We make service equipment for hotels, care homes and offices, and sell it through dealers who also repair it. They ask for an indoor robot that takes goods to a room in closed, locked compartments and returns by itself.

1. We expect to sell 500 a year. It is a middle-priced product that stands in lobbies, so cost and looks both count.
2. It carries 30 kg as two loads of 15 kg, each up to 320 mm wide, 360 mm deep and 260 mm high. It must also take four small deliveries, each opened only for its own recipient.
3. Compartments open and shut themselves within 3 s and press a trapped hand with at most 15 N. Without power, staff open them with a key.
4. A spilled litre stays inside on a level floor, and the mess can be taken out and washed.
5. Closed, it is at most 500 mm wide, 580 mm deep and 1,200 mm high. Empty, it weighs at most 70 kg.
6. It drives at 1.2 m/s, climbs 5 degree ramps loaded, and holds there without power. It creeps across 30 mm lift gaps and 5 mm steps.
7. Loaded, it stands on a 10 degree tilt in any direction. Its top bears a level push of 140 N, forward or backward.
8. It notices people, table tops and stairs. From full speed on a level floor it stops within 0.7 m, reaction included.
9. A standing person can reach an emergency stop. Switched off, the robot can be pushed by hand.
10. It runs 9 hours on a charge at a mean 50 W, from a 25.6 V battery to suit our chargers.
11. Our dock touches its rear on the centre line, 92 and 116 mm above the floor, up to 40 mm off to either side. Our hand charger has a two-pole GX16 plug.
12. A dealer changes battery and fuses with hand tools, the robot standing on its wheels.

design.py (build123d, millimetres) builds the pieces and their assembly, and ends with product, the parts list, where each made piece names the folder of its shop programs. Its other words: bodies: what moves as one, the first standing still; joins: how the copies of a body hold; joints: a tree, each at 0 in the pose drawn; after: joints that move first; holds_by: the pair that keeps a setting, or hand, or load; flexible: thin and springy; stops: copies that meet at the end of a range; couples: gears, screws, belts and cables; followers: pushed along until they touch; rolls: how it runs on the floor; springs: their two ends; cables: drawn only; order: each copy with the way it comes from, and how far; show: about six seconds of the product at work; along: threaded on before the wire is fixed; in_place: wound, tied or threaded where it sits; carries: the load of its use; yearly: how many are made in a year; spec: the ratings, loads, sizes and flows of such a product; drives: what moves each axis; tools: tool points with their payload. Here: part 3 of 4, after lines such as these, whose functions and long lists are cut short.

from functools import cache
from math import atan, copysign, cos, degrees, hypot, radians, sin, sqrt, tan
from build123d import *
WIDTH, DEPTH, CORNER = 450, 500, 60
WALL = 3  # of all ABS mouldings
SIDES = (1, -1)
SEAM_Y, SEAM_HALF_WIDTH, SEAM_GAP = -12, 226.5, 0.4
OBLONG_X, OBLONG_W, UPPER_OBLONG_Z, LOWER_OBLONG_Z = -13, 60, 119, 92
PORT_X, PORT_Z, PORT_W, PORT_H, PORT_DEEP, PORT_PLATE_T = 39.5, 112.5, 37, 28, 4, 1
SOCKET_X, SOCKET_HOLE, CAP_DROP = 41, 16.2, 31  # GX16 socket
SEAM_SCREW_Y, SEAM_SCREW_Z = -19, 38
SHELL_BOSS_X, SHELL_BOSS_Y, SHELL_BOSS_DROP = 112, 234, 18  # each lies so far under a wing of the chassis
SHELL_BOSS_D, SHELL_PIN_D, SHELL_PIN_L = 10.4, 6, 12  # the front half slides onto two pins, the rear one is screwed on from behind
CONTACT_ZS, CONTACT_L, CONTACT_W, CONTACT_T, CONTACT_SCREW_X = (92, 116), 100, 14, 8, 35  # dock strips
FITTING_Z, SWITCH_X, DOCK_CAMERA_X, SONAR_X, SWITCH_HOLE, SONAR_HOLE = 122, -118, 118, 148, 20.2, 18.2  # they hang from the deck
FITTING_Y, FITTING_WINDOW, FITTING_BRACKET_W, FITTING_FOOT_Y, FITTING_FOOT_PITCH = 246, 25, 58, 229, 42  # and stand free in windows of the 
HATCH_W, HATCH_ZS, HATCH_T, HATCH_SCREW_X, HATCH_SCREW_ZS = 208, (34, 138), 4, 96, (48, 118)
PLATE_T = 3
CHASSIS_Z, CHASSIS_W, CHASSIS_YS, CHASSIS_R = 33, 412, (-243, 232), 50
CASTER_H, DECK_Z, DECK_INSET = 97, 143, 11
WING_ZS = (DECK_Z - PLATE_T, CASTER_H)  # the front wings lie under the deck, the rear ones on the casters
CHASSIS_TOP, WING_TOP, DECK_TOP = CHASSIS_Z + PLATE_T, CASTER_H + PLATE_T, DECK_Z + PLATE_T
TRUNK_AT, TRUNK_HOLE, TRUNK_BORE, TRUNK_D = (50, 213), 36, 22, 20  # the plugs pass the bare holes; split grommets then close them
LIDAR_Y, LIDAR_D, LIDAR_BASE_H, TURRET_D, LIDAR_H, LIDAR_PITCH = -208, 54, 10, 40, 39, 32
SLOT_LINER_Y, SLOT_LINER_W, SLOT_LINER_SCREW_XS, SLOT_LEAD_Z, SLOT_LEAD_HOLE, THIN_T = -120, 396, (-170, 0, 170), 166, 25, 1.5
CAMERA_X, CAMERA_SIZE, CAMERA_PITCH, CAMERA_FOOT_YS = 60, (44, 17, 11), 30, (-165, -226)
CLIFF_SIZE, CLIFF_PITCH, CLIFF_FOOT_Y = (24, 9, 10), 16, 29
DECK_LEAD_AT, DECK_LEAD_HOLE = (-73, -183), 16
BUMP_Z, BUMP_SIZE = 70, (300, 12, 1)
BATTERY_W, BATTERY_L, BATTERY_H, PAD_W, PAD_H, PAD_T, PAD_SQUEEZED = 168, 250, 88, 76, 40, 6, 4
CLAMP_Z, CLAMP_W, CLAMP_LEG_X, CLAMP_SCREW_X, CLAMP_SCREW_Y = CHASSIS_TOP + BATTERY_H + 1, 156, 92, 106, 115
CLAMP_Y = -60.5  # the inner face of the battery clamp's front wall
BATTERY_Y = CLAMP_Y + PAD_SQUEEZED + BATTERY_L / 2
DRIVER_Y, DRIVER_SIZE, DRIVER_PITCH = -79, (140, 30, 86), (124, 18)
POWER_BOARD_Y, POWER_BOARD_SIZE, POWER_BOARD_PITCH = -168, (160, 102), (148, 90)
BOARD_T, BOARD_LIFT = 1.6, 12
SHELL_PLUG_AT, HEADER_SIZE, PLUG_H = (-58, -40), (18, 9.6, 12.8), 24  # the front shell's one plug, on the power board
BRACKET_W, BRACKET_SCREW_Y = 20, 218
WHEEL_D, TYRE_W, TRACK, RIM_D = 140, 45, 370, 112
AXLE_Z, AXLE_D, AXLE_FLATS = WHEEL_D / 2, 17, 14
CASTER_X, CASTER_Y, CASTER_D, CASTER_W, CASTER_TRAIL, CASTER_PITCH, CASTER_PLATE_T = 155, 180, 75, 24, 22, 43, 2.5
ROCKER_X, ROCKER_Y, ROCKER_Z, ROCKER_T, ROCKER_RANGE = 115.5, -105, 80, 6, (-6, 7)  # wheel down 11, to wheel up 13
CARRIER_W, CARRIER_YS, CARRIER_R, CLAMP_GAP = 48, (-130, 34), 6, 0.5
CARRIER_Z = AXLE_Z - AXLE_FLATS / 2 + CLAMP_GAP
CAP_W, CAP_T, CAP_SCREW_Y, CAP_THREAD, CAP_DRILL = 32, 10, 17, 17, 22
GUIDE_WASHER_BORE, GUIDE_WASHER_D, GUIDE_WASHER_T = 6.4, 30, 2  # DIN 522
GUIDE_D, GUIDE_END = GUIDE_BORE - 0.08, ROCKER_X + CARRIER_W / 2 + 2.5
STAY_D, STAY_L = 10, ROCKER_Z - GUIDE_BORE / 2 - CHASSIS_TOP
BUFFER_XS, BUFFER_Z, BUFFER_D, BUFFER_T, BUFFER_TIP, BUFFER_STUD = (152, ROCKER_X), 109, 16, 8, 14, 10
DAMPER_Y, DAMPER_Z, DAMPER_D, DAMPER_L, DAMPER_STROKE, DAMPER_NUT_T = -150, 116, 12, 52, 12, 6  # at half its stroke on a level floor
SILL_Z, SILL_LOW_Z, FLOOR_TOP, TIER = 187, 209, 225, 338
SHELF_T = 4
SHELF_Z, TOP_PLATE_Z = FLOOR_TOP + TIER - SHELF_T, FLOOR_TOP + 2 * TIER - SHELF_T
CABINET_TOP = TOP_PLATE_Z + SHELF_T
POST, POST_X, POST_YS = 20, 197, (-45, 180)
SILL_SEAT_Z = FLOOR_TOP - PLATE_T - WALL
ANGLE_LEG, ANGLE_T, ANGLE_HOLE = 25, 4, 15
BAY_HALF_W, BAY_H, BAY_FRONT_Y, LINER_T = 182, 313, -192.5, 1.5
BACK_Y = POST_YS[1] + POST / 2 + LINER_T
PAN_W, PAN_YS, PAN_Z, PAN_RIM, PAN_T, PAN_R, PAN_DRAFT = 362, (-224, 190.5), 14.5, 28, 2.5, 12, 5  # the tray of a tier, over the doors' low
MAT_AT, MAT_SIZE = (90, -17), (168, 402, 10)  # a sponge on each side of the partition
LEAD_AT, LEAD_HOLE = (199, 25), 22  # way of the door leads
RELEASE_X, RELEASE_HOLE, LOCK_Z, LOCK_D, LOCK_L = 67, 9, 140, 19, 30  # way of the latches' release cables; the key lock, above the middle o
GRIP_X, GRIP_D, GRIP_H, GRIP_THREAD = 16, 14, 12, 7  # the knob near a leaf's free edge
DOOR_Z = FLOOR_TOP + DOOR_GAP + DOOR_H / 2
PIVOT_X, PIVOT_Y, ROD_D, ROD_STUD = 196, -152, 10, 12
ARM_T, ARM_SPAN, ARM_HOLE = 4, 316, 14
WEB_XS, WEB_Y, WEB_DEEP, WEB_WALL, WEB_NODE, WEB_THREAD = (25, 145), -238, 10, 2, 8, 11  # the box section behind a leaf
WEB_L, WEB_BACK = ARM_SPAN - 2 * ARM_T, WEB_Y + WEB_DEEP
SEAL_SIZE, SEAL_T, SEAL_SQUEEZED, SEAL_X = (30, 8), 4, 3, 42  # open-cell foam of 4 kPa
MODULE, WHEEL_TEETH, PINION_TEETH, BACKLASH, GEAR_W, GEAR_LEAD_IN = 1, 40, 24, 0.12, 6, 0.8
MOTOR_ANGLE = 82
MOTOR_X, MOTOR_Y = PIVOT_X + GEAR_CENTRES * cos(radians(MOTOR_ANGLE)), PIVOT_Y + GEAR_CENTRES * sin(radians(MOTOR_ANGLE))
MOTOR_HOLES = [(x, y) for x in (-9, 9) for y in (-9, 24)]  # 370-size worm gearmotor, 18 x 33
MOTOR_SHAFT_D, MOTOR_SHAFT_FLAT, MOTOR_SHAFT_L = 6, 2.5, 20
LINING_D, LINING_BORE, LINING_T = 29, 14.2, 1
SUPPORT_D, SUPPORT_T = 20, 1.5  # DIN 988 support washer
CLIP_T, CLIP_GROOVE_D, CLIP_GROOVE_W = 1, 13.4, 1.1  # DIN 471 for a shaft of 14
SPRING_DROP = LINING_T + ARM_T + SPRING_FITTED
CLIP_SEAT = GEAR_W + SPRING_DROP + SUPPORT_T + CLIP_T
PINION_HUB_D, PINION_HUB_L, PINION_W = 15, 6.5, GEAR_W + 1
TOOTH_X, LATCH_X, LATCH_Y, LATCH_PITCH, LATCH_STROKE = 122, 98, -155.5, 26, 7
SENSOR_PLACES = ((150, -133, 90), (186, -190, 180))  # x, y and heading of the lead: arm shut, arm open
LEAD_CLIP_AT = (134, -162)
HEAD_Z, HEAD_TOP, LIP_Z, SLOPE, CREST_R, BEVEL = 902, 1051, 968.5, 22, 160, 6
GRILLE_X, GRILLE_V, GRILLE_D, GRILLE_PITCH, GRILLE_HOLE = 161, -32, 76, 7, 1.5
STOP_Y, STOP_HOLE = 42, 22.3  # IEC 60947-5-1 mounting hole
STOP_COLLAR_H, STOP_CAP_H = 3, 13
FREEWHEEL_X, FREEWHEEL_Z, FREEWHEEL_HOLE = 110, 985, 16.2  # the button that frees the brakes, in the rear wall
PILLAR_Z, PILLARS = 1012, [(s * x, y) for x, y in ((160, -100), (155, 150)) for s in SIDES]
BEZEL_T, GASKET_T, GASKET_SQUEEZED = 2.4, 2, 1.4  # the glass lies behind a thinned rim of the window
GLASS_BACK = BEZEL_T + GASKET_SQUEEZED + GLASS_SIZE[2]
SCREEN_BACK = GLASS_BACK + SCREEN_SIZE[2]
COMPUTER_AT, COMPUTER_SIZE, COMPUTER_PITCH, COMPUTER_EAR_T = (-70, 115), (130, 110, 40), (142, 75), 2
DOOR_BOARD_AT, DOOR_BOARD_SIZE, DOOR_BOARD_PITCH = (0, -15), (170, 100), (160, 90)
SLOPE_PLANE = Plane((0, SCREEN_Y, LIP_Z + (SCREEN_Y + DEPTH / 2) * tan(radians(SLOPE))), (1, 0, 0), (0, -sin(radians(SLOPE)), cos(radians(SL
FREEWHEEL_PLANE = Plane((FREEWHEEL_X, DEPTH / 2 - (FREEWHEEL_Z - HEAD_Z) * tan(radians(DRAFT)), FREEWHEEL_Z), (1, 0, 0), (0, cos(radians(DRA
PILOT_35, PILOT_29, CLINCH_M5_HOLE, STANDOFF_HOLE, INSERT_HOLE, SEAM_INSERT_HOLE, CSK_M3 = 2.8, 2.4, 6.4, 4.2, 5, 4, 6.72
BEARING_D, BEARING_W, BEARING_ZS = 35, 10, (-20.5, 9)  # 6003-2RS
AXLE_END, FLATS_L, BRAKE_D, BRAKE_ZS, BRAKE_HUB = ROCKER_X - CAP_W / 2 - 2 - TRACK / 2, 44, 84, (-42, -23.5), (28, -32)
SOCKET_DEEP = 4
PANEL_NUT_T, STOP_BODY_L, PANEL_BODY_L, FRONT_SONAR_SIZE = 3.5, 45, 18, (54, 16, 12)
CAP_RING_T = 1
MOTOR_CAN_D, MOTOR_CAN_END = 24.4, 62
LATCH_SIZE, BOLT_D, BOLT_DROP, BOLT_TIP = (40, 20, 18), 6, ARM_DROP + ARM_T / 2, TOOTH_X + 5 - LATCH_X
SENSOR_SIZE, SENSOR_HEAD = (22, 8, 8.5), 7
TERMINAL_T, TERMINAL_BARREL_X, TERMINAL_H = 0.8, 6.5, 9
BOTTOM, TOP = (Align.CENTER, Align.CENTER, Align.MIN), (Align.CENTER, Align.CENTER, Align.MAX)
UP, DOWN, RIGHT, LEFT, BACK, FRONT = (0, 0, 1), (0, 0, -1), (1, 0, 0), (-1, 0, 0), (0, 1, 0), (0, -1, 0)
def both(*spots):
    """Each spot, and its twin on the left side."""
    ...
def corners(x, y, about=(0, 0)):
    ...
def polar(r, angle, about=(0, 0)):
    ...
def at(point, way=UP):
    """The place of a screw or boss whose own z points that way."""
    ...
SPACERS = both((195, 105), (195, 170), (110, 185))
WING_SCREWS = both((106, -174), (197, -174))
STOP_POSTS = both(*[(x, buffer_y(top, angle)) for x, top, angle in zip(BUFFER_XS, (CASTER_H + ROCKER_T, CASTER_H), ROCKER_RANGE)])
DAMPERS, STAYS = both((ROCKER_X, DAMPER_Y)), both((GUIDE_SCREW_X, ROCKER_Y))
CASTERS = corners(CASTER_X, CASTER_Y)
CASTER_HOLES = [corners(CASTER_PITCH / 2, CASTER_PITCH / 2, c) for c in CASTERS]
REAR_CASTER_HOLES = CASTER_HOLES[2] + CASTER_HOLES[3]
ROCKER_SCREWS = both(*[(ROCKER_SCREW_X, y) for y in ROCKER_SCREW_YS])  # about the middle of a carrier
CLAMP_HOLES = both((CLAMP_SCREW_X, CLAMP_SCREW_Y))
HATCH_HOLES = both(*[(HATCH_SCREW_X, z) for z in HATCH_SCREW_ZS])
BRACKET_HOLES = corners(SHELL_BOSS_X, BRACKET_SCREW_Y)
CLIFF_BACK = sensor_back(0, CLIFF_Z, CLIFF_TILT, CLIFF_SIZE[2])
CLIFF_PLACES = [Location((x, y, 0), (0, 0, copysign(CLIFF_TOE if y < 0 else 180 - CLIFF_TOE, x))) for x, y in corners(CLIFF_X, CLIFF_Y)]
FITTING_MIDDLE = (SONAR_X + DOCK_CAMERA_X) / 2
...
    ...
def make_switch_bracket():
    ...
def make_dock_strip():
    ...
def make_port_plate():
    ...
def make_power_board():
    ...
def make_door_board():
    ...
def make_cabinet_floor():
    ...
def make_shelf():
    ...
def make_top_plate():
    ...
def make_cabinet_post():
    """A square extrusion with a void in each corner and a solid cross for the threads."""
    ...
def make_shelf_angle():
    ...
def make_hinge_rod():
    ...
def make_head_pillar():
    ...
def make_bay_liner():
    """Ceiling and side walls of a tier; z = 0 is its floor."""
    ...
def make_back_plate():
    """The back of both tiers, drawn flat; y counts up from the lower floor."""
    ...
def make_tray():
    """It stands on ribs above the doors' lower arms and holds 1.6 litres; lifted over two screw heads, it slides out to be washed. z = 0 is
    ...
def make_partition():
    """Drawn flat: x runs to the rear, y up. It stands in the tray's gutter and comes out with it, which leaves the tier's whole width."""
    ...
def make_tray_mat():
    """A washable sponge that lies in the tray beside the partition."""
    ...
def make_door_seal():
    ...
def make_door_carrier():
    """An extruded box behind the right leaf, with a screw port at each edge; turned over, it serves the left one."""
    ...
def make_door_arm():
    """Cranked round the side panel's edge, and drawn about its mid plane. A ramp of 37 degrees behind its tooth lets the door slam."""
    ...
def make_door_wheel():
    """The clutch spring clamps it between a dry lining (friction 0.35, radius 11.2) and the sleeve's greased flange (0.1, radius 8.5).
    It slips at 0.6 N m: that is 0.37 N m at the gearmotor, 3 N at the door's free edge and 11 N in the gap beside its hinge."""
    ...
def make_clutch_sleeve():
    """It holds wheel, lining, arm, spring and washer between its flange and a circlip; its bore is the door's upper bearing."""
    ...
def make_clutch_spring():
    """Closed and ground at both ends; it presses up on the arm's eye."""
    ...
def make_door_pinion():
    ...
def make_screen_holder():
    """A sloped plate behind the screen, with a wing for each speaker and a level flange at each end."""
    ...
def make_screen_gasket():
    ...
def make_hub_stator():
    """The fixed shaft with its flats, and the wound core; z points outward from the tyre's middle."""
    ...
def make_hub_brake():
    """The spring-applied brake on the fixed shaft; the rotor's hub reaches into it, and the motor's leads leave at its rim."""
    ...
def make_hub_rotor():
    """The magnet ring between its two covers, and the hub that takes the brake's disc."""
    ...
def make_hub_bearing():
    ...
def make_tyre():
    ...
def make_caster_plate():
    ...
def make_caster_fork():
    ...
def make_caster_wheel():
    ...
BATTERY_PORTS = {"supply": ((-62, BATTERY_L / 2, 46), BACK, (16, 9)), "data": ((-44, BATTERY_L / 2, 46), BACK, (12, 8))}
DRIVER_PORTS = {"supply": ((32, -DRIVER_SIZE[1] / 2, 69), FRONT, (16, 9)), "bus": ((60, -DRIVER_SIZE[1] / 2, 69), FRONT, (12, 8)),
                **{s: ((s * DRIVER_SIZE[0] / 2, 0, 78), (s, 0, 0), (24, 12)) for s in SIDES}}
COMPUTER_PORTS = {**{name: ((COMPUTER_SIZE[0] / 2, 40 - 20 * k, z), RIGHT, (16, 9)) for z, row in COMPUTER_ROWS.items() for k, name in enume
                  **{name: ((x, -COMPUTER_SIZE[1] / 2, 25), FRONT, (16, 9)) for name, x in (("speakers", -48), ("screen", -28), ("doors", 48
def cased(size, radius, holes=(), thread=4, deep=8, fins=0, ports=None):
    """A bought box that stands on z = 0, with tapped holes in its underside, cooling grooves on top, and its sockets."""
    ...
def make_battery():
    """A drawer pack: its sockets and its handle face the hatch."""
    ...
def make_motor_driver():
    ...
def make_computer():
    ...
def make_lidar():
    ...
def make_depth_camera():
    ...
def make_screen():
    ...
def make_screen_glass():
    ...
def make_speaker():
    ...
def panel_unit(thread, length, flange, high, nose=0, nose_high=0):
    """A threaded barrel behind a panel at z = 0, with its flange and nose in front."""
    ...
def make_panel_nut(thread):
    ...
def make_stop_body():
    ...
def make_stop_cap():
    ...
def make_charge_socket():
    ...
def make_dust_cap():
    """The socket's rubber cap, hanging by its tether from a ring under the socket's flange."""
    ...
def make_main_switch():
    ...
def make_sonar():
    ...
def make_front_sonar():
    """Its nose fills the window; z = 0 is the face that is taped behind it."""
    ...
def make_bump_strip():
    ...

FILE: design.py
def make_dock_camera():
    return panel_unit(18, PANEL_BODY_L, 22, DEPTH / 2 - FITTING_Y, 10, 1)


def make_cliff_sensor():
    with BuildPart() as sensor:
        add(cased(CLIFF_SIZE, 2, CLIFF_FEET, 3, 6))
        add(punched(CLIFF_SIZE[2] - 0.5, CLIFF_SIZE[2], (4, both((3, 0)))), mode=Mode.SUBTRACT)
    return sensor.part


def make_damper():
    """A threaded barrel that stands on its nose, with the adjusting knob on top."""
    r, room = DAMPER_D / 2, DAMPER_STROKE + 6
    return ring((1.8, 0), (r - 0.5, 0), (r, 0.5), (r, DAMPER_L), (4, DAMPER_L), (4, DAMPER_L + 4), (0, DAMPER_L + 4), (0, room), (4.1, room), (4.1, 4), (1.8, 4))


def make_damper_rod():
    """The return spring keeps its cap on the rocker plate."""
    tip, piston = CASTER_H + ROCKER_T - DAMPER_Z, 4 + DAMPER_STROKE / 2
    return ring((0, tip), (1.5, tip), (4, tip + 1), (4, tip + 5), (1.75, tip + 5), (1.75, piston), (4, piston), (4, piston + 2), (0, piston + 2))


def make_shell_header():
    """Soldered to the power board; its ramp takes the plug's latch."""
    (w, l, h), face = HEADER_SIZE, -HEADER_SIZE[1] / 2
    with BuildPart() as header:
        Box(w, l, h, align=BOTTOM)
        with BuildSketch(Plane.YZ):
            Polygon((face, h - 4), (face - 0.8, h - 4), (face, h - 1), align=None)
        extrude(amount=1.7, both=True)
        with BuildSketch(Plane.XY.offset(h)) as mouth:
            Rectangle(w - 2, l - 2)
            chamfer(mouth.vertices().sort_by_distance((w, l, h))[0], 2)
        extrude(amount=-9, mode=Mode.SUBTRACT)
    return header.part

def make_shell_plug():
    """Keyed and latched; z = 0 is the board."""
    (w, l, h), face = HEADER_SIZE, -HEADER_SIZE[1] / 2
    with BuildPart() as plug:
        add(block(-w / 2, w / 2, face, -face, h, PLUG_H))
        with BuildSketch(Plane.XY.offset(h)) as nose:
            Rectangle(w - 2.2, l - 2.2)
            chamfer(nose.vertices().sort_by_distance((w, l, h))[0], 2)
        extrude(amount=-8.5)
        with BuildSketch(Plane.YZ):
            Polygon((face, PLUG_H - 2), (face - 2.2, PLUG_H - 2), (face - 2.2, h - 6.5), (face - 1, h - 6.5), (face - 0.1, h - 4.8), (face - 0.1, h - 4.05), (face - 1, h - 4.05),
                    (face - 1, PLUG_H - 4), (face, PLUG_H - 4), align=None)
        extrude(amount=2.5, both=True)
    return plug.part


def make_freewheel_button():
    return panel_unit(16, PANEL_BODY_L, 18, 1.5, 12, 1.5)


def make_release_lock():
    with BuildPart() as lock:
        add(panel_unit(LOCK_D, LOCK_L, 23, 2))
        add(block(-1, 1, -4, 4, -8, 2), mode=Mode.SUBTRACT)
    return lock.part


def make_door_grip():
    """A knob with a waist for the fingertips; it stands on the leaf at z = 0."""
    r = GRIP_D / 2
    return ring((2, 0), (r - 2, 0), (r - 2, 5), (r, 7.5), (r, GRIP_H - 1.5), (r - 1.5, GRIP_H), (0, GRIP_H), (0, GRIP_THREAD), (2, GRIP_THREAD))


def make_fuse():
    """A blade fuse in its holder, which is soldered to the power board."""
    with BuildPart() as fuse:
        Box(8, 22, 9, align=BOTTOM)
        Box(5, 19, 21, align=BOTTOM)
    return fuse.part


def make_grommet(hole, sheet, bore):
    seat, lip = hole / 2, hole / 2 + 1.4
    return ring((bore / 2, -2), (lip, -2), (lip, 0), (seat, 0), (seat, sheet), (lip, sheet), (lip, sheet + 2), (bore / 2, sheet + 2))


def make_gearmotor():
    """The case of a 370-size worm gearmotor; its face is z = 0."""
    with BuildPart() as motor:
        with BuildSketch():
            with Locations((0, 8)):
                RectangleRounded(32, 46, 3)
        extrude(amount=21.5)
        add(pin((0, 31, MOTOR_CAN_D / 2 + 0.3), BACK, MOTOR_CAN_D, MOTOR_CAN_END - 31))
        add(punched(0, 6, (3, MOTOR_HOLES)) + [pin((0, 0, 0), UP, MOTOR_SHAFT_D + 0.06, 19), pin((0, 0, 9.95), UP, 21, 6.1)], mode=Mode.SUBTRACT)
    return motor.part


def make_gearmotor_shaft():
    with BuildPart() as shaft:
        add([pin((0, 0, -MOTOR_SHAFT_L), UP, MOTOR_SHAFT_D - 0.02, MOTOR_SHAFT_L + 18.5), pin((0, 0, 10), UP, 20, 6)])
        add(block(MOTOR_SHAFT_FLAT, 5, -5, 5, -MOTOR_SHAFT_L, -5), mode=Mode.SUBTRACT)
    return shaft.part


def make_latch_case():
    """A solenoid bolt's case, hanging from z = 0."""
    with BuildPart() as case:
        Box(*LATCH_SIZE, align=TOP)
        add(punched(-5, 0, (3, LATCH_FEET)), mode=Mode.SUBTRACT)
        add([pin((-18, 0, -BOLT_DROP), RIGHT, BOLT_D + 0.1, 38), pin((1 - LATCH_STROKE, 0, -BOLT_DROP), RIGHT, 9.4, LATCH_STROKE + 2)], mode=Mode.SUBTRACT)
    return case.part


def make_latch_bolt():
    with BuildPart() as bolt:
        add([pin((-10, 0, -BOLT_DROP), RIGHT, BOLT_D, BOLT_TIP + 10), pin((1, 0, -BOLT_DROP), RIGHT, 9, 2)])
        chamfer(bolt.edges().group_by(Axis.X)[-1], 0.5)
    return bolt.part


def make_door_sensor():
    """A flat pack that hangs from z = 0; its sensing face looks down, at the end away from the lead."""
    with BuildPart() as sensor:
        Box(*SENSOR_SIZE, align=TOP)
        Hole(1.5, 5.5)
        add(pin((-SENSOR_HEAD, 0, -SENSOR_SIZE[2]), UP, 6, 0.3), mode=Mode.SUBTRACT)
    return sensor.part


def make_ring_terminal():
    with BuildPart() as terminal:
        with BuildSketch():
            with Locations((TERMINAL_BARREL_X / 2, 0)):
                Rectangle(TERMINAL_BARREL_X, 4)
            Circle(4)
            Circle(2.15, mode=Mode.SUBTRACT)
        extrude(amount=TERMINAL_T)
        add(pin((TERMINAL_BARREL_X, 0, 0), UP, 4.4, TERMINAL_H))
    return terminal.part


def make_lead_clip():
    """It hangs from z = 0, and holds a sensor's lead clear of the door's arm."""
    with BuildPart() as clip:
        Box(12, 12, 1, align=TOP)
        Box(5, 8, SENSOR_SIZE[2] / 2 + 2.3, align=TOP)
        add([pin((0, -5, -SENSOR_SIZE[2] / 2), BACK, 2.6, 10), block(-0.9, 0.9, -5, 5, -8, -4)], mode=Mode.SUBTRACT)
    return clip.part


def make_cable_tie():
    """Drawn tight round the trunk, it lies on the uppermost grommet and bears the trunk's weight."""
    with BuildPart() as tie:
        with BuildSketch():
            Circle(TRUNK_D / 2 + 1.5)
            with Locations((0, TRUNK_D / 2 + 3)):
                Rectangle(6, 5)
            Circle(TRUNK_D / 2, mode=Mode.SUBTRACT)
        extrude(amount=3.6)
    return tie.part


# ================================================================ standard parts
HEADS = {"button": {3: (5.7, 1.65, 2), 4: (7.6, 2.2, 2.5), 5: (9.5, 2.75, 3), 6: (10.5, 3.3, 4)}, "cap": {6: (10, 6, 5)}, "pan": {2.9: (5.5, 2.4, 2), 3.5: (6.6, 2.9, 2.5)}}


@cache
def make_screw(kind, d, length):
    """ISO 7380 button, ISO 4762 cap, ISO 10642 sunk and ISO 4026 set screws, and pan-head tapping screws."""
    r, tip = d / 2, (d * 0.4, d * 0.8) if kind == "pan" else (d * 0.1, d * 0.1)
    if kind in HEADS:
        across, high, key = HEADS[kind][d]
        shoulder = {"button": 0.15, "pan": 0.55, "cap": 0.9}[kind]
        head = [(r, 0), (across / 2, 0), (across / 2, high * shoulder), (across * 0.44, high * (0.25 + 0.75 * shoulder) if kind != "cap" else high), (key * 0.65, high), (0, high)]
    else:
        high, key = 0, 2 if kind == "sunk" else 1.5
        head = [(r, r - CSK_M3 / 2), (CSK_M3 / 2, 0), (0, 0)] if kind == "sunk" else [(r, 0), (0, 0)]
    with BuildPart() as screw:
        revolve(turned((0, -length), (r - tip[0], -length), (r, tip[1] - length), *head), Axis.Z)
        with BuildSketch(Plane.XY.offset(high)):
            if kind == "pan":
                Rectangle(key * 1.2, 0.7)
                Rectangle(0.7, key * 1.2)
            else:
                RegularPolygon(key / 2, 6, major_radius=False)
        extrude(amount=-max(high * 0.6, 1.1), mode=Mode.SUBTRACT)
    return screw.part


def ring(*points):
    with BuildPart() as part:
        revolve(turned(*points), Axis.Z)
    return part.part


def make_clinch_nut():
    return ring((2.5, -0.9), (3.2, -0.9), (3.2, 0), (4.35, 0), (4.35, 2), (2.5, 2))


def make_standoff():
    return ring((1.5, 0), (STANDOFF_HOLE / 2, 0), (STANDOFF_HOLE / 2, BOARD_LIFT), (1.5, BOARD_LIFT))


def make_insert(size=4, hole=INSERT_HOLE):
    return ring((size / 2, -2 * size), (hole / 2, -2 * size), (hole / 2, 0), (size / 2, 0))


def make_shell_pin():
    """A self-clinching stud; its head lies flush in the bracket's back, which is z = 0."""
    r = SHELL_PIN_D / 2
    return ring((0, 0), (r, 0), (r, SHELL_PIN_L - 0.6), (r - 0.6, SHELL_PIN_L), (0, SHELL_PIN_L))


def make_buffer():
    return ring((0, -BUFFER_T), (BUFFER_TIP / 2, -BUFFER_T), (BUFFER_D / 2, 0), (3, 0), (3, BUFFER_STUD), (0, BUFFER_STUD))


def make_washer(bore, d, thick):
    return ring((bore / 2, 0), (d / 2, 0), (d / 2, thick), (bore / 2, thick))


def make_circlip():
    with BuildPart() as clip:
        with BuildSketch():
            Circle(8.8)
            with Locations(*both((2.6, 8.2))):
                Circle(1.8)
            with Locations(*both((2.6, 8.3))):
                Circle(0.85, mode=Mode.SUBTRACT)
            Circle(CLIP_GROOVE_D / 2, mode=Mode.SUBTRACT)
            with Locations((0, 8)):
                Rectangle(2, 6, mode=Mode.SUBTRACT)
        extrude(amount=CLIP_T)
    return clip.part


def make_damper_nut():
    with BuildPart() as nut:
        with BuildSketch():
            RegularPolygon(9, 6, major_radius=False)
            Circle(DAMPER_D / 2, mode=Mode.SUBTRACT)
        extrude(amount=DAMPER_NUT_T)
    return nut.part


def make_lock_nut():
    with BuildPart() as nut:
        with BuildSketch():
            RegularPolygon(5, 6, major_radius=False)
        extrude(amount=5.2)
        Cylinder(4.5, 7, align=BOTTOM)
        Hole(3)
    return nut.part


# ================================================================ places
def on(z, spots, way=UP):
    return [at((x, y, z), way) for x, y in spots]


FRONT_HALF, REAR_HALF = Pos(0, SEAM_Y, 0), Location((0, SEAM_Y, 0), (0, 0, 180))
HUBS = [Location(Plane((s * TRACK / 2, 0, AXLE_Z), UP, (s, 0, 0))) for s in SIDES]
DOORS = [(t, s) for t in TIERS for s in SIDES]
DOOR_PLACES = [Location((0, 0, DOOR_Z + t), (0, 90 - 90 * s, 0)) for t, s in DOORS]
ARM_PLACES = [Pos(0, 0, end * (ARM_SPAN - ARM_T) / 2) * door for door in DOOR_PLACES for end in SIDES]
WHEEL_PLACES = [Location((s * PIVOT_X, PIVOT_Y, DOOR_Z + t + ARM_SPAN / 2 + LINING_T), (0, 0, 90 + s * (MOTOR_ANGLE - 90))) for t, s in DOORS]
PINION_ANGLE = MOTOR_ANGLE + 180 / PINION_TEETH
MOTOR_PLACES = [Pos(s * MOTOR_X, MOTOR_Y, SHELF_Z + SHELF_T + t) for t, s in DOORS]
SHAFT_PLACES = [place * Rot(0, 0, 90 + s * (PINION_ANGLE - 90)) for place, (t, s) in zip(MOTOR_PLACES, DOORS)]
PINION_PLACES = [place * Pos(0, 0, -MOTOR_SHAFT_L) for place in SHAFT_PLACES]
LATCH_PLACES = [Location((s * LATCH_X, LATCH_Y, SHELF_Z + t), (0, 0, 90 - 90 * s)) for t, s in DOORS]
SWITCH_PLACES = [Location((s * x, y, SHELF_Z + t), (0, 0, 90 + s * (heading - 90))) for t, s in DOORS for x, y, heading in SENSOR_PLACES]
CAMERA_PLACES = [Pos(s * CAMERA_X) * Location(back) for s, back in zip(SIDES, CAMERA_BACKS)]
CLIFF_SEATS = [place * Location(CLIFF_BACK) for place in CLIFF_PLACES]
SLOPE_PLACE = Location(SLOPE_PLANE)
SHELL_PLUG_ORIGIN = (SHELL_PLUG_AT[0], SHELL_PLUG_AT[1] + POWER_BOARD_Y, CHASSIS_Z + BOARD_LIFT + BOARD_T)
FUSE_PLACES = [Pos(14 * k, POWER_BOARD_Y - 32, SHELL_PLUG_ORIGIN[2]) for k in range(-2, 3)]
BATTERY_ORIGIN, DRIVER_ORIGIN, COMPUTER_ORIGIN = (0, BATTERY_Y, CHASSIS_TOP), (0, DRIVER_Y, CHASSIS_TOP + THIN_T), (*COMPUTER_AT, CABINET_TOP)
PORT_FACE = Plane((SOCKET_X, PORT_DEEP - DEPTH / 2, PORT_Z), RIGHT, FRONT)
FRONT_SONAR_FACE, BUMP_FACE = Plane((OBLONG_X, 2 * WALL - DEPTH / 2, LOWER_OBLONG_Z), RIGHT, FRONT), Plane((0, WALL - DEPTH / 2, BUMP_Z), RIGHT, BACK)
HATCH_Y = DEPTH / 2 + HATCH_T
TERMINAL_PLACES = [Location(Plane((0, HATCH_Y, z), RIGHT, FRONT)) for z in CONTACT_ZS]
REAR_FITTINGS = [(x, FITTING_Y, FITTING_Z) for x in (SWITCH_X, SONAR_X, -SONAR_X, DOCK_CAMERA_X)]
LOCKS = [(0, DEPTH / 2, z + LOCK_Z) for z in BACK_SCREW_ZS]
BRACKET_PLACES = [Location((x, 0, WING_ZS[y > 0]), (0, 0, 180 * (y > 0))) for x, y in BRACKET_HOLES]
BRACKET_BACKS = [place * Pos(0, PLATE_T - SHELL_BOSS_Y, -SHELL_BOSS_DROP) for place in BRACKET_PLACES]
SEAM_PLACES = [FRONT_HALF * at(*seam_screw(s)) for s in SIDES]
GUIDE_ENDS = [at((s * GUIDE_END, ROCKER_Y, ROCKER_Z), (s, 0, 0)) for s in SIDES]
ANGLE_PLACES = [Location(Plane((s * POST_X, y + way * POST / 2, SHELF_Z), (-way, 0, 0), DOWN)) for y, way in zip(POST_YS, SIDES) for s in SIDES]

if __name__ == "__main__":
    button, tapping = lambda d, length: make_screw("button", d, length), lambda d, length: make_screw("pan", d, length)

    def copies(piece, places):
        return [piece.moved(place) for place in places]

    assembly = Compound(children=[
        # base frame
        Pos() * make_chassis(),  # Chassis-1
        *copies(make_clinch_nut(), on(WING_TOP, REAR_CASTER_HOLES + BRACKET_HOLES[2:]) + on(DECK_Z, BRACKET_HOLES[:2]) + on(WING_ZS[0], WING_SCREWS, DOWN) + on(CASTER_H, CLAMP_HOLES, DOWN)),  # Clinch nut
        *copies(make_standoff(), on(CHASSIS_Z, POWER_BOARD_HOLES) + on(TOP_PLATE_Z, DOOR_BOARD_HOLES)),  # Standoff
        *copies(make_caster_plate(), [Pos(x, y) for x, y in CASTERS]),  # Caster plate
        *copies(make_caster_fork(), [Pos(x, y) for x, y in CASTERS]),  # Caster fork
        *copies(make_caster_wheel(), [at((x, y + CASTER_TRAIL, CASTER_D / 2), RIGHT) for x, y in CASTERS]),  # Caster wheel
        *copies(button(5, 8), on(CASTER_H - CASTER_PLATE_T, sum(CASTER_HOLES, []), DOWN)),  # Caster screw
        *copies(make_spacer(), on(WING_TOP, SPACERS)),  # Spacer
        *copies(button(6, 16), on(CASTER_H, SPACERS, DOWN)),  # Chassis screw
        Pos() * make_deck(),  # Deck-1
        *copies(button(6, 16), on(DECK_TOP, SPACERS)),  # Deck screw
        *copies(button(5, 10), on(DECK_TOP, WING_SCREWS)),  # Wing screw
        *copies(make_stop_post(), on(BUFFER_Z + BUFFER_T, STOP_POSTS)),  # Stop post
        *copies(make_slot_post(), on(DECK_TOP, SLOT_POSTS)),  # Slot post
        *copies(button(6, 16), on(DECK_Z, SLOT_POSTS, DOWN) + on(DECK_TOP, STOP_POSTS) + on(FLOOR_TOP, SLOT_POSTS)),  # Post screw
        *copies(make_buffer(), on(BUFFER_Z + BUFFER_T, STOP_POSTS)),  # Buffer
        *copies(make_damper(), on(DAMPER_Z, DAMPERS)),  # Damper
        *copies(make_damper_rod(), on(DAMPER_Z, DAMPERS)),  # Damper rod
        *copies(make_damper_nut(), on(DECK_Z - DAMPER_NUT_T, DAMPERS) + on(DECK_TOP, DAMPERS)),  # Damper nut
        # rockers
        Location(Plane((-GUIDE_END, ROCKER_Y, ROCKER_Z), UP, RIGHT)) * make_guide(),  # Guide-1
        *copies(make_washer(5.3, STAY_D, STAY_L), on(CHASSIS_TOP, STAYS)),  # Guide sleeve
        *copies(button(5, 50), on(CHASSIS_Z, STAYS, DOWN)),  # Sleeve screw
        *copies(make_washer(GUIDE_WASHER_BORE, GUIDE_WASHER_D, GUIDE_WASHER_T), GUIDE_ENDS),  # Guide washer
        *copies(button(6, 16), [end * Pos(0, 0, GUIDE_WASHER_T) for end in GUIDE_ENDS]),  # Guide screw
        *copies(make_wheel_carrier(), [Pos(s * ROCKER_X, 0, CARRIER_Z) for s in SIDES]),  # Wheel carrier
        *copies(make_guide_bush(), [at((s * (ROCKER_X + end * CARRIER_W / 2), ROCKER_Y, ROCKER_Z), (s * end, 0, 0)) for end in SIDES for s in SIDES]),  # Guide bush
        *copies(make_rocker_plate(), [Location((0, 0, CASTER_H + ROCKER_T / 2), (0, 90 - 90 * s, 0)) for s in SIDES]),  # Rocker plate
        *copies(button(6, 20), on(CASTER_H + ROCKER_T, [(s * ROCKER_X + x, y) for s in SIDES for x, y in ROCKER_SCREWS])),  # Rocker screw
        *copies(make_axle_cap(), [Pos(s * ROCKER_X, 0, AXLE_Z - AXLE_FLATS / 2 - CAP_T) for s in SIDES]),  # Axle cap
        *copies(make_screw("cap", 6, 20), on(AXLE_Z - AXLE_FLATS / 2 - CAP_T, corners(ROCKER_X, CAP_SCREW_Y), DOWN)),  # Axle screw
        *copies(make_hub_brake(), HUBS),  # Hub motor brake
        *copies(make_hub_stator(), HUBS),  # Hub motor stator
        *copies(make_hub_rotor(), HUBS),  # Hub motor rotor
        *copies(make_hub_bearing(), [hub * Pos(0, 0, z) for z in BEARING_ZS for hub in HUBS]),  # Hub motor bearing
        *copies(make_tyre(), HUBS),  # Tyre
        # base electrics
        Pos(*BATTERY_ORIGIN) * make_battery(),  # Battery-1
        Location(Plane((0, CLAMP_Y, CHASSIS_TOP + BATTERY_H / 2), RIGHT, BACK)) * make_battery_pad(),  # Battery pad-1
        Pos() * make_battery_clamp(),  # Battery clamp-1
        *copies(button(5, 10), on(WING_TOP + THIN_T, CLAMP_HOLES)),  # Clamp screw
        Location(Plane((0, HATCH_Y, 0), RIGHT, FRONT)) * make_battery_hatch(),  # Battery hatch-1
        *copies(button(4, 12), [at((x, HATCH_Y, z), BACK) for x, z in HATCH_HOLES]),  # Hatch screw
        Pos(*DRIVER_ORIGIN) * make_motor_driver(),  # Motor driver-1
        *copies(button(4, 10), on(CHASSIS_Z, DRIVER_HOLES, DOWN)),  # Driver screw
        Pos(0, POWER_BOARD_Y, CHASSIS_Z + BOARD_LIFT) * make_power_board(),  # Power board-1
        *copies(button(3, 6), on(CHASSIS_Z + BOARD_LIFT + BOARD_T, POWER_BOARD_HOLES) + on(TOP_PLATE_Z + BOARD_LIFT + BOARD_T, DOOR_BOARD_HOLES)),  # Board screw
        Pos(*SHELL_PLUG_ORIGIN) * make_shell_header(),  # Shell header-1
        Pos(*SHELL_PLUG_ORIGIN) * make_shell_plug(),  # Shell plug-1
        *copies(make_fuse(), FUSE_PLACES),  # Fuse
        *copies(make_cliff_bracket(), CLIFF_PLACES),  # Cliff bracket
        *copies(make_cliff_sensor(), CLIFF_SEATS),  # Cliff sensor
        *copies(button(3, 6), [seat * at((x, y, -THIN_T), DOWN) for seat in CLIFF_SEATS for x, y in CLIFF_FEET]),  # Cliff screw
        Pos(0, LIDAR_Y, DECK_TOP) * make_lidar(),  # Lidar-1
        *copies(button(3, 8), on(DECK_Z, LIDAR_HOLES, DOWN)),  # Lidar screw
        Pos() * make_slot_liner(),  # Slot liner-1
        Pos(CAMERA_X) * make_camera_bracket(),  # Camera bracket-1
        Pos(-CAMERA_X) * make_upward_camera_bracket(),  # Upward camera bracket-1
        *copies(make_depth_camera(), CAMERA_PLACES),  # Depth camera
        *copies(button(3, 6), [back * at((x, y, -THIN_T), DOWN) for back in CAMERA_PLACES for x, y in CAMERA_FEET]),  # Camera screw
        *copies(button(3, 6), on(DECK_TOP + THIN_T, FOOT_HOLES) + on(DECK_Z - THIN_T, FITTING_DECK_HOLES, DOWN)),  # Foot screw
        Pos(*DECK_LEAD_AT, DECK_Z) * make_grommet(DECK_LEAD_HOLE, PLATE_T, 10),  # Deck grommet-1
        at((0, SLOT_LINER_Y, SLOT_LEAD_Z), BACK) * make_grommet(SLOT_LEAD_HOLE, THIN_T, 14),  # Slot grommet-1
        *copies(make_grommet(TRUNK_HOLE, PLATE_T, TRUNK_BORE), [Pos(*TRUNK_AT, z) for z in (DECK_Z, FLOOR_TOP - PLATE_T)]),  # Trunk grommet
        # base shell
        FRONT_HALF * make_front_shell(),  # Front shell-1
        REAR_HALF * make_rear_shell(),  # Rear shell-1
        *copies(make_pin_bracket(), BRACKET_PLACES[:2]),  # Pin bracket
        *copies(make_shell_bracket(), BRACKET_PLACES[2:]),  # Shell bracket
        *copies(make_shell_pin(), [back * at((0, 0, 0), FRONT) for back in BRACKET_BACKS[:2]]),  # Shell pin
        *copies(make_clinch_nut(), [back * at((0, 0, 0), BACK) for back in BRACKET_BACKS[2:]]),  # Shell nut
        *copies(button(5, 25), [at((x, DEPTH / 2, WING_ZS[1] - SHELL_BOSS_DROP), BACK) for x, _ in BRACKET_HOLES[2:]]),  # Shell screw
        *copies(button(5, 8), [place * at((0, -BRACKET_SCREW_Y, -PLATE_T), DOWN) for place in BRACKET_PLACES]),  # Bracket screw
        *copies(make_seam_block(), [Location((0, SEAM_Y, SEAM_SCREW_Z), (0, a, 0)) for a in (0, 180)]),  # Seam block
        *copies(make_insert(3, SEAM_INSERT_HOLE), [place * Pos(0, 0, -WALL) for place in SEAM_PLACES]),  # Seam insert
        *copies(make_screw("sunk", 3, 10), SEAM_PLACES),  # Seam screw
        Location(PORT_FACE) * Pos(PORT_X - SOCKET_X, 0) * make_port_plate(),  # Port plate-1
        Location(PORT_FACE.offset(PORT_PLATE_T)) * make_dust_cap(),  # Dust cap-1
        Location(PORT_FACE.offset(PORT_PLATE_T + CAP_RING_T)) * make_charge_socket(),  # Charge socket-1
        Location(PORT_FACE.offset(-WALL - PANEL_NUT_T)) * make_panel_nut(16),  # Socket nut-1
        Location(FRONT_SONAR_FACE) * make_front_sonar(),  # Front sonar-1
        Location(BUMP_FACE) * make_bump_strip(),  # Bump strip-1
        *copies(make_dock_strip(), [Location(Plane((0, HATCH_Y, z), RIGHT, BACK)) for z in CONTACT_ZS]),  # Dock strip
        *copies(button(4, 8), [at(p, FRONT) for z in CONTACT_ZS for p in both((CONTACT_SCREW_X, DEPTH / 2, z))]),  # Dock screw
        *copies(make_ring_terminal(), TERMINAL_PLACES),  # Ring terminal
        *copies(button(4, 5), [place * Pos(0, 0, TERMINAL_T) for place in TERMINAL_PLACES]),  # Terminal screw
        Pos(FITTING_MIDDLE) * make_sonar_bracket(),  # Sonar bracket-1
        Pos(-FITTING_MIDDLE) * make_switch_bracket(),  # Switch bracket-1
        at(REAR_FITTINGS[0], BACK) * make_main_switch(),  # Main switch-1
        Pos(0, -THIN_T, 0) * at(REAR_FITTINGS[0], FRONT) * make_panel_nut(20),  # Switch nut-1
        *copies(make_sonar(), [at(p, BACK) for p in REAR_FITTINGS[1:3]]),  # Sonar
        at(REAR_FITTINGS[3], BACK) * make_dock_camera(),  # Dock camera-1
        *copies(make_panel_nut(18), [Pos(0, -THIN_T, 0) * at(p, FRONT) for p in REAR_FITTINGS[1:]]),  # Sonar nut
        # cabinet frame
        Pos() * make_cabinet_floor(),  # Cabinet floor-1
        Pos() * make_sill(),  # Sill-1
        *copies(button(3, 6), on(SILL_SEAT_Z, SILL_SCREWS, DOWN)),  # Sill screw
        *copies(make_cabinet_post(), [Location((x, y, FLOOR_TOP), (0, 0, 180 * (y < 0))) for x, y in POSTS]),  # Cabinet post
        *copies(make_hinge_rod(), [Pos(s * PIVOT_X, PIVOT_Y, FLOOR_TOP + t) for t, s in DOORS]),  # Hinge rod
        *copies(make_hinge_rod(), [p for t in TIERS for p in on(FLOOR_TOP + t, STOP_RODS)]),  # Stop rod
        *copies(button(6, 16), on(FLOOR_TOP - PLATE_T, POSTS + PIVOTS + STOP_RODS, DOWN) + on(CABINET_TOP, POSTS)),  # Frame screw
        *copies(make_lock_nut(), on(CABINET_TOP, PIVOTS + STOP_RODS)),  # Rod nut
        *copies(make_shelf_angle(), ANGLE_PLACES),  # Shelf angle
        *copies(button(4, 12), [place * at((0, ANGLE_T, ANGLE_HOLE), BACK) for place in ANGLE_PLACES]),  # Angle screw
        Pos(0, 0, SHELF_Z) * make_shelf(),  # Shelf-1
        *copies(button(4, 8), on(SHELF_Z + SHELF_T, SHELF_SCREWS)),  # Shelf screw
        Pos(0, 0, TOP_PLATE_Z) * make_top_plate(),  # Top plate-1
        *copies(make_grommet(LEAD_HOLE, SHELF_T, LEAD_HOLE - 4), [p for t in TIERS for p in on(SHELF_Z + t, both(LEAD_AT))]),  # Lead grommet
        Pos(*TRUNK_AT, TOP_PLATE_Z) * make_grommet(TRUNK_HOLE, SHELF_T, TRUNK_BORE),  # Top grommet-1
        Pos(*TRUNK_AT, CABINET_TOP + 2) * make_cable_tie(),  # Cable tie-1
        *copies(make_lead_clip(), [p for t in TIERS for p in on(SHELF_Z + t, both(LEAD_CLIP_AT))]),  # Lead clip
        *copies(make_trim_strip(), [Pos(0, 0, SHELF_Z + t) for t in TIERS]),  # Trim strip
        *copies(make_screw("sunk", 3, 10), [p for t in TIERS for p in on(SHELF_Z + SHELF_T + t, STRIP_SCREWS)]),  # Strip screw
        # doors
        *copies(make_door_leaf(), DOOR_PLACES),  # Door leaf
        *copies(make_door_carrier(), DOOR_PLACES),  # Door carrier
        *copies(make_door_arm(), ARM_PLACES),  # Door arm
        *copies(button(4, 12), [door * at((x, y, s * ARM_SPAN / 2), (0, 0, s)) for door in DOOR_PLACES for s in SIDES for x, y in WEB_PORTS]),  # Arm screw

        *copies(tapping(3.5, 9.5), [door * at((x, y + WEB_WALL, z), BACK) for door in DOOR_PLACES for x, y, z in LEAF_SCREWS]),  # Leaf screw
        *copies(make_door_grip(), [door * at((GRIP_X, -DEPTH / 2, 0), FRONT) for door in DOOR_PLACES]),  # Door grip
        *copies(button(4, 8), [door * at((GRIP_X, WALL - DEPTH / 2, 0), BACK) for door in DOOR_PLACES]),  # Grip screw
        *copies(make_hinge_bush(), [at((s * PIVOT_X, PIVOT_Y, DOOR_Z + t - ARM_SPAN / 2), DOWN) for t, s in DOORS]),  # Hinge bush
        *copies(make_door_wheel(), WHEEL_PLACES),  # Door wheel
        *copies(make_clutch_sleeve(), [place * Pos(0, 0, GEAR_W) for place in WHEEL_PLACES]),  # Clutch sleeve
        *copies(make_washer(LINING_BORE, LINING_D, LINING_T), [place * Pos(0, 0, -LINING_T) for place in WHEEL_PLACES]),  # Clutch lining
        *copies(make_clutch_spring(), [place * Pos(0, 0, -SPRING_DROP) for place in WHEEL_PLACES]),  # Clutch spring
        *copies(make_washer(ARM_HOLE, SUPPORT_D, SUPPORT_T), [place * Pos(0, 0, -SPRING_DROP - SUPPORT_T) for place in WHEEL_PLACES]),  # Support washer
        *copies(make_circlip(), [place * Pos(0, 0, GEAR_W - CLIP_SEAT) for place in WHEEL_PLACES]),  # Circlip
        *copies(make_gearmotor(), MOTOR_PLACES),  # Door motor
        *copies(make_gearmotor_shaft(), SHAFT_PLACES),  # Door motor shaft
        *copies(button(3, 8), [p for t in TIERS for p in on(SHELF_Z + t, MOTOR_SCREWS, DOWN)]),  # Motor screw
        *copies(make_door_pinion(), PINION_PLACES),  # Door pinion
        *copies(make_screw("set", 3, 5), [place * at((MOTOR_SHAFT_FLAT + 5, 0, PINION_HUB_L / 2), RIGHT) for place in PINION_PLACES]),  # Set screw
        *copies(make_latch_case(), LATCH_PLACES),  # Latch
        *copies(make_latch_bolt(), LATCH_PLACES),  # Latch bolt
        *copies(make_door_sensor(), SWITCH_PLACES),  # Door sensor
        *copies(make_screw("sunk", 3, 8), [p for t in TIERS for p in on(SHELF_Z + SHELF_T + t, LATCH_SCREWS + SENSOR_SCREWS)]),  # Latch screw
        # panels and bays
        Pos() * make_side_panel(),  # Right side panel-1
        Pos() * make_left_side_panel(),  # Left side panel-1
        *copies(tapping(3.5, 32), [at((s * (POST_X - POST / 2), y, z), (-s, 0, 0)) for s in SIDES for y in POST_YS for z in PANEL_SCREW_ZS]),  # Panel screw
        *copies(make_bay_liner(), [Pos(0, 0, FLOOR_TOP + t) for t in TIERS]),  # Bay liner
        *copies(make_partition(), [Location(Plane.YZ.shift_origin((0, 0, FLOOR_TOP + t))) for t in TIERS]),  # Partition
        *copies(make_tray_mat(), [Pos(x, y, FLOOR_TOP + t + PAN_Z + PAN_T) for t in TIERS for x, y in both(MAT_AT)]),  # Tray mat
        *copies(make_tray(), [Pos(0, 0, FLOOR_TOP + t) for t in TIERS]),  # Tray
        *copies(button(4, 5), [p for t in TIERS for p in on(FLOOR_TOP + t, PAN_STOPS)]),  # Tray stop
        *copies(make_door_seal(), [Location(Plane((s * SEAL_X, WEB_BACK + SEAL_SQUEEZED, DOOR_Z + t + WEB_L / 2 + 0.5), RIGHT, FRONT)) for t, s in DOORS]),  # Door seal
        Location(Plane((0, BACK_Y + LINER_T, FLOOR_TOP), RIGHT, FRONT)) * make_back_plate(),  # Back plate-1
        *copies(button(4, 12), [at(p, BACK) for z in BACK_SCREW_ZS for p in both((POST_X, BACK_Y + LINER_T, z))]),  # Back screw
        *copies(make_grommet(RELEASE_HOLE, LINER_T, 5), [at((x, BACK_Y, z), BACK) for x, z in RELEASE_HOLES]),  # Release grommet
        *copies(make_rear_panel(), [Pos(0, 0, z) for z in BACK_SCREW_ZS]),  # Rear panel
        *copies(button(4, 16), [at(p, BACK) for z in WELL_ZS for p in both((POST_X, BACK_Y + LINER_T + WALL, z))]),  # Rear screw
        *copies(make_release_lock(), [at(p, BACK) for p in LOCKS]),  # Release lock
        *copies(make_panel_nut(LOCK_D), [Pos(0, -WALL, 0) * at(p, FRONT) for p in LOCKS]),  # Lock nut
        # head
        Pos(*COMPUTER_ORIGIN) * make_computer(),  # Computer-1
        *copies(button(4, 6), on(CABINET_TOP + COMPUTER_EAR_T, COMPUTER_HOLES)),  # Computer screw
        Pos(*DOOR_BOARD_AT, TOP_PLATE_Z + BOARD_LIFT) * make_door_board(),  # Door board-1
        Pos() * make_head_shell(),  # Head shell-1
        *copies(make_insert(), on(PILLAR_Z, PILLARS, DOWN) + [at((x, DEPTH / 2, z), BACK) for x, z in HATCH_HOLES]),  # Insert
        *copies(make_head_pillar(), on(CABINET_TOP, PILLARS)),  # Head pillar
        *copies(button(4, 20), on(TOP_PLATE_Z, PILLARS, DOWN)),  # Head screw
        Pos() * make_screen_holder(),  # Screen holder-1
        *copies(tapping(2.9, 8), [at((x, y, z - THIN_T), DOWN) for x, y, z in HOLDER_SCREWS]),  # Holder screw
        SLOPE_PLACE * Pos(0, 0, -SCREEN_BACK) * make_screen(),  # Screen-1
        SLOPE_PLACE * Pos(0, 0, -GLASS_BACK) * make_screen_glass(),  # Screen glass-1
        SLOPE_PLACE * Pos(0, 0, -BEZEL_T - GASKET_SQUEEZED) * make_screen_gasket(),  # Screen gasket-1
        *copies(make_speaker(), [SLOPE_PLACE * Pos(s * GRILLE_X, GRILLE_V, -SCREEN_BACK) for s in SIDES]),  # Speaker
        *copies(button(3, 6), [SLOPE_PLACE * p for p in on(-SCREEN_BACK - THIN_T, SCREEN_HOLES + SPEAKER_HOLES, DOWN)]),  # Screen screw
        Pos(0, STOP_Y, HEAD_TOP) * make_stop_body(),  # Stop button-1
        Pos(0, STOP_Y, HEAD_TOP + STOP_COLLAR_H) * make_stop_cap(),  # Stop button cap-1
        Pos(0, STOP_Y, HEAD_TOP - WALL - PANEL_NUT_T) * make_panel_nut(22),  # Stop nut-1
        Location(FREEWHEEL_PLANE) * make_freewheel_button(),  # Freewheel button-1
        Location(FREEWHEEL_PLANE.offset(-WALL - PANEL_NUT_T)) * make_panel_nut(16),  # Freewheel nut-1
    ])


# ================================================================ wiring
# Rails:
#   +24V   25.6 V, 30 A, from the battery (40 A protection board) through F1 (30 A). The socket and the dock strips each charge it at 6 A through a fuse and diodes
#          of their own, so each is dead while the other is in use.
#   DRIVE  25.6 V, 27 A, through relays K1 and K2 (40 A) in series: the motor driver, and through F3 (3 A) the door motors. Each coil is fed by its own closed contact
#          of the stop button. The power board's controller closes K2 once 47 ohm have charged the driver, reads both contacts and the rail behind each relay, and
#          does not start with a welded relay or with a cable in the socket.
#   LOGIC  25.6 V, 4 A, through F2 (5 A) and the main switch: the stop button's contacts, the brakes, the converter, and the door board's controller, sensors and latches.
#   12 V   3 A, from the power board's converter: the front sonar, and the computer, which feeds screen, speakers, lidar, cameras and rear sonars by their leads.
#   5 V    0.3 A, from each board's regulator: its controller and RS485, and on the power board the cliff sensors.
# Hub motors: 12 A peak each, a channel of the motor driver (15 A, CAN from the computer); phases, Hall sensors and encoder share one cable.
# Brakes: 0.55 A each, from a contact of the stop button through a MOSFET of 20 milliohm on copper (25 mW). The controller reads its drain, and does not drive if it fails to open.
#          While it is held, the freewheel button feeds them from ahead of the main switch, so that a robot that is off can be pushed.
# The power board reads charge, current and temperature from the battery, both inlets' voltages, the cliff sensors, the bump strip and the front sonar, and reports by RS485.
# The front shell's socket, sonar and bump strip share one plug at the board's front edge, on a loop that lets the shell stand 200 off. With the shell off, the fuses are in reach.
# Door motors: a DRV8871 each, limited to 0.4 A; a door that misses its sensor for 3 s is run back. Latches: 0.25 A, a MOSFET each. A door counts as locked only
#          when its shut sensor and its bolt's switch both say so. Without current, a key in the rear panel pulls the two bolts of a tier.
POWER_PLUGS = {"battery": (-62, -2), "driver": (32, -2), "switch": (-73, 14), "front shell": SHELL_PLUG_AT,
               **{name: (x, 43) for name, x in (("pack", -50), ("dock", -36), ("freewheel", -20), ("stop", -5), ("doors", 10), ("logic", 22.5), ("bus", 44))},
               **{("brake", s): (s * 73, 30) for s in SIDES}, **{("cliff", k): (-73, 2 - 11.5 * k) for k in range(4)}}
DOOR_PLUGS = {"supply": (22, 40), "bus": (-22, 25), **{(t, s): (s * 70, 23.5 if t else -23.5) for t, s in DOORS}}
DOOR_WAYS = {"shut": 17.2, "open": 5.8, "latch": -6.9, "motor": -18.3}  # a plug for each lead of a door, along the board's edge
TRUNK_WAYS = [polar(2.9, 120 * k, TRUNK_AT) for k in range(3)] + [polar(7.8, 40 * k, TRUNK_AT) for k in range(9)]
POWER_TOP, DOOR_TOP, LANE_Z = CHASSIS_Z + BOARD_LIFT + BOARD_T, TOP_PLATE_Z + BOARD_LIFT + BOARD_T, CLAMP_Z + THIN_T + 4.5


def lead(d, colour, *corners_, start="frame"):
    """A cable along straight runs, bent at each corner to a little over three diameters. Its first bend moves with the body on which it starts."""
    way = [Vector(p) for p in corners_]
    runs = [b - a for a, b in zip(way, way[1:])]
    through = [(way[0], runs[0])]
    for corner, before, after in zip(way[1:], runs, runs[1:]):
        cut = 3.3 * d * tan(radians(before.get_angle(after) / 2))
        through += [(corner - before.normalized() * cut, before), (corner + after.normalized() * cut, after)]
    through.append((way[-1], runs[-1]))
    return {"d": d, "finish": f"{colour} rubber", "through": [["frame" if k > 2 else start, tuple(p), tuple(v.normalized())] for k, (p, v) in enumerate(through)]}


def power_plug(name, rise=LANE_Z, aside=0):
    """A lead's first two points, from its plug on the power board."""
    x, y = POWER_PLUGS[name]
    return (x + aside, y + POWER_BOARD_Y, POWER_TOP), (x + aside, y + POWER_BOARD_Y, rise)


def door_plug(name, rise, along=0):
    """A lead's last two points, down to its plug on the door board."""
    x, y = DOOR_PLUGS[name]
    return [(x + DOOR_BOARD_AT[0], y + DOOR_BOARD_AT[1] + along, z) for z in (rise, DOOR_TOP)]


def trunk(k, z0, z1):
    return (*TRUNK_WAYS[k], z0), (*TRUNK_WAYS[k], z1)


def into(origin, port, run, aside=(0, 0, 0)):
    """A lead's last two points, straight into a socket of the unit that stands at the origin."""
    mouth, way = Vector(origin) + port[0] + aside, Vector(port[1])
    return mouth + way * run, mouth - way * SOCKET_DEEP


def to_computer(name, k, z):
    """A lead's way from a height in the base, up the trunk and into the computer."""
    port = COMPUTER_PORTS[name]
    last = into(COMPUTER_ORIGIN, port, 50 - 0.6 * port[0][1])
    return *trunk(k, z, last[0].Z), *last


def base_leads():
    """They lie on the battery clamp, clear of the battery's way out. Those of the battery and the dock strips have a loop behind the hatch."""
    rear, slot_y = FITTING_Y - PANEL_BODY_L, (SLOT_LINER_Y - 16, SLOT_LINER_Y + 30)
    supply, data = (into(BATTERY_ORIGIN, BATTERY_PORTS[name], run) for name, run in (("supply", 44), ("data", 34)))
    bus = into(DRIVER_ORIGIN, DRIVER_PORTS["bus"], 30)[::-1]
    leads = [
        lead(7, "red", *power_plug("battery"), (supply[0].X, supply[0].Y, LANE_Z), *supply),
        lead(3, "blue", *power_plug("pack"), (data[0].X, data[0].Y, LANE_Z), *data),
        lead(7, "red", *power_plug("driver", DRIVER_ORIGIN[2] + DRIVER_PORTS["supply"][0][2]), into(DRIVER_ORIGIN, DRIVER_PORTS["supply"], 0)[1]),
        lead(4, "red", *power_plug("switch"), (-76, 170, LANE_Z), (-95, 214, FITTING_Z), (SWITCH_X, 214, FITTING_Z), (SWITCH_X, rear, FITTING_Z)),
        *[lead(3, colour, *power_plug("dock", aside=2.5 * s), (2.5 * s - 32, 212, LANE_Z), (2.5 * s - 32, 212, z - 14), (TERMINAL_BARREL_X, 222, z), (TERMINAL_BARREL_X, HATCH_Y - TERMINAL_H, z))
          for colour, s, z in zip(("black", "red"), (-1, 1), CONTACT_ZS)],
        lead(4, "yellow", *power_plug("freewheel"), (12, 195, LANE_Z), *trunk(7, LANE_Z, FREEWHEEL_Z), *[FREEWHEEL_PLANE.offset(-PANEL_BODY_L - run).origin for run in (24, 0)]),
        lead(4, "yellow", *power_plug("stop"), (20, 185, LANE_Z), *trunk(8, LANE_Z, 965), (0, STOP_Y, 965), (0, STOP_Y, HEAD_TOP - STOP_BODY_L)),
        lead(5, "red", *power_plug("doors"), (30, 175, LANE_Z), *trunk(2, LANE_Z, 950), *door_plug("supply", 950)),
        lead(4, "red", *power_plug("logic"), (42, 165, LANE_Z), *to_computer("supply", 9, LANE_Z)),
        lead(3, "blue", *power_plug("bus"), *to_computer("base", 10, LANE_Z)),
        lead(4, "blue", *bus, (bus[1].X, bus[1].Y, LANE_Z + 3), *to_computer("driver", 11, LANE_Z + 3)),
        lead(4, "black", (0, LIDAR_Y + LIDAR_D / 2, DECK_TOP + 5), (0, -168, DECK_TOP + 5), *[(0, y, SLOT_LEAD_Z - 4) for y in slot_y], *to_computer("lidar", 1, SLOT_LEAD_Z - 4)),
        lead(3, "grey", (SONAR_X, rear, FITTING_Z), (SONAR_X, 205, FITTING_Z), (95, 205, LANE_Z), *to_computer("right sonar", 3, LANE_Z)),
        lead(3, "grey", (-SONAR_X, rear, FITTING_Z), (-SONAR_X, 200, FITTING_Z), (-100, 200, 137), (0, 204, 137), (20, 214, LANE_Z), *to_computer("left sonar", 6, LANE_Z)),
        lead(3, "black", (DOCK_CAMERA_X, rear, FITTING_Z), (DOCK_CAMERA_X, 218, FITTING_Z), (92, 218, LANE_Z), *to_computer("dock camera", 4, LANE_Z)),
    ]
    for s, side, k, place, (run, y, z) in zip(SIDES, ("right", "left"), (0, 5), CAMERA_PLACES, ((13, -170, 168), (8, -176, 168))):
        back = [(place * Pos(0, 0, n)).position for n in (0, -run)]
        leads.append(lead(3, "black", *back, (s * 40, y, z), *[(s * 2.5, y, SLOT_LEAD_Z + 2) for y in slot_y], *to_computer(f"{side} camera", k, SLOT_LEAD_Z + 2)))
        inner, outer = (s * (TRACK / 2 + BRAKE_ZS[0] + x) for x in (4, 11))
        port = into(DRIVER_ORIGIN, DRIVER_PORTS[s], abs(outer) - DRIVER_SIZE[0] / 2)
        rim = [(outer, *polar(r, 130, (0, AXLE_Z))) for r in (BRAKE_D / 2, (port[0].Z - AXLE_Z) / sin(radians(130)))]
        leads.append(lead(6, "black", *rim, *port, start=f"{side} carrier"))
        leads.append(lead(3, "red", (inner, 0, AXLE_Z + BRAKE_D / 2), (inner, 0, 126), (inner, -60, 126), *power_plug(("brake", s), 126)[::-1], start=f"{side} carrier"))
    return leads


def front_shell_leads():
    """One above the other, they go once round the mouth of the channel, and down into their plug."""
    starts = (PORT_FACE.offset(PORT_PLATE_T + CAP_RING_T - PANEL_BODY_L).origin, FRONT_SONAR_FACE.offset(-FRONT_SONAR_SIZE[2]).origin, BUMP_FACE.offset(5).origin)
    (x, y, z), leads = SHELL_PLUG_ORIGIN, []
    for start, d, colour, drop, aside in zip(starts, (5, 2.5, 2.5), ("black", "grey", "grey"), (0, 5, 8.5), (-5, 1, 5)):
        low, high = PORT_Z - drop, 133 - drop
        climb = [start + (0, 10, 0)] if drop else []
        leads.append(lead(d, colour, start, *climb, (start.X, -184, low), (78, -184, low), (78, -224, high), (x + aside, y, high), (x + aside, y, z + PLUG_H)))
    return leads


def cliff_leads():
    """Over the deck, the rear ones through the slot liner, and down through one grommet to a plug each."""
    liner = lambda x, z: [(x, y, SLOT_LEAD_Z + z) for y in (SLOT_LINER_Y + 30, SLOT_LINER_Y - 12)]
    ways = ([(105, -150, 176), (-45, -150, 176)], [], [(105, 150, 151), (-20, 60, 151), *liner(-3.7, -3.9)], [(-105, 150, 160), *liner(-4.6, -1.3)])
    leads = []
    for seat, way, k, turn, z in zip(CLIFF_SEATS, ways, (2, 3, 1, 0), (-45, -135, 45, 135), (176, 168, 160, 165)):
        hole = polar(2.6, turn, DECK_LEAD_AT)
        back = [(seat * Pos(0, 0, n)).position for n in (0, -9)]
        leads.append(lead(2.5, "grey", *back, *way, (*hole, z), (*hole, 132), *power_plug(("cliff", k), 95)[::-1]))
    return leads
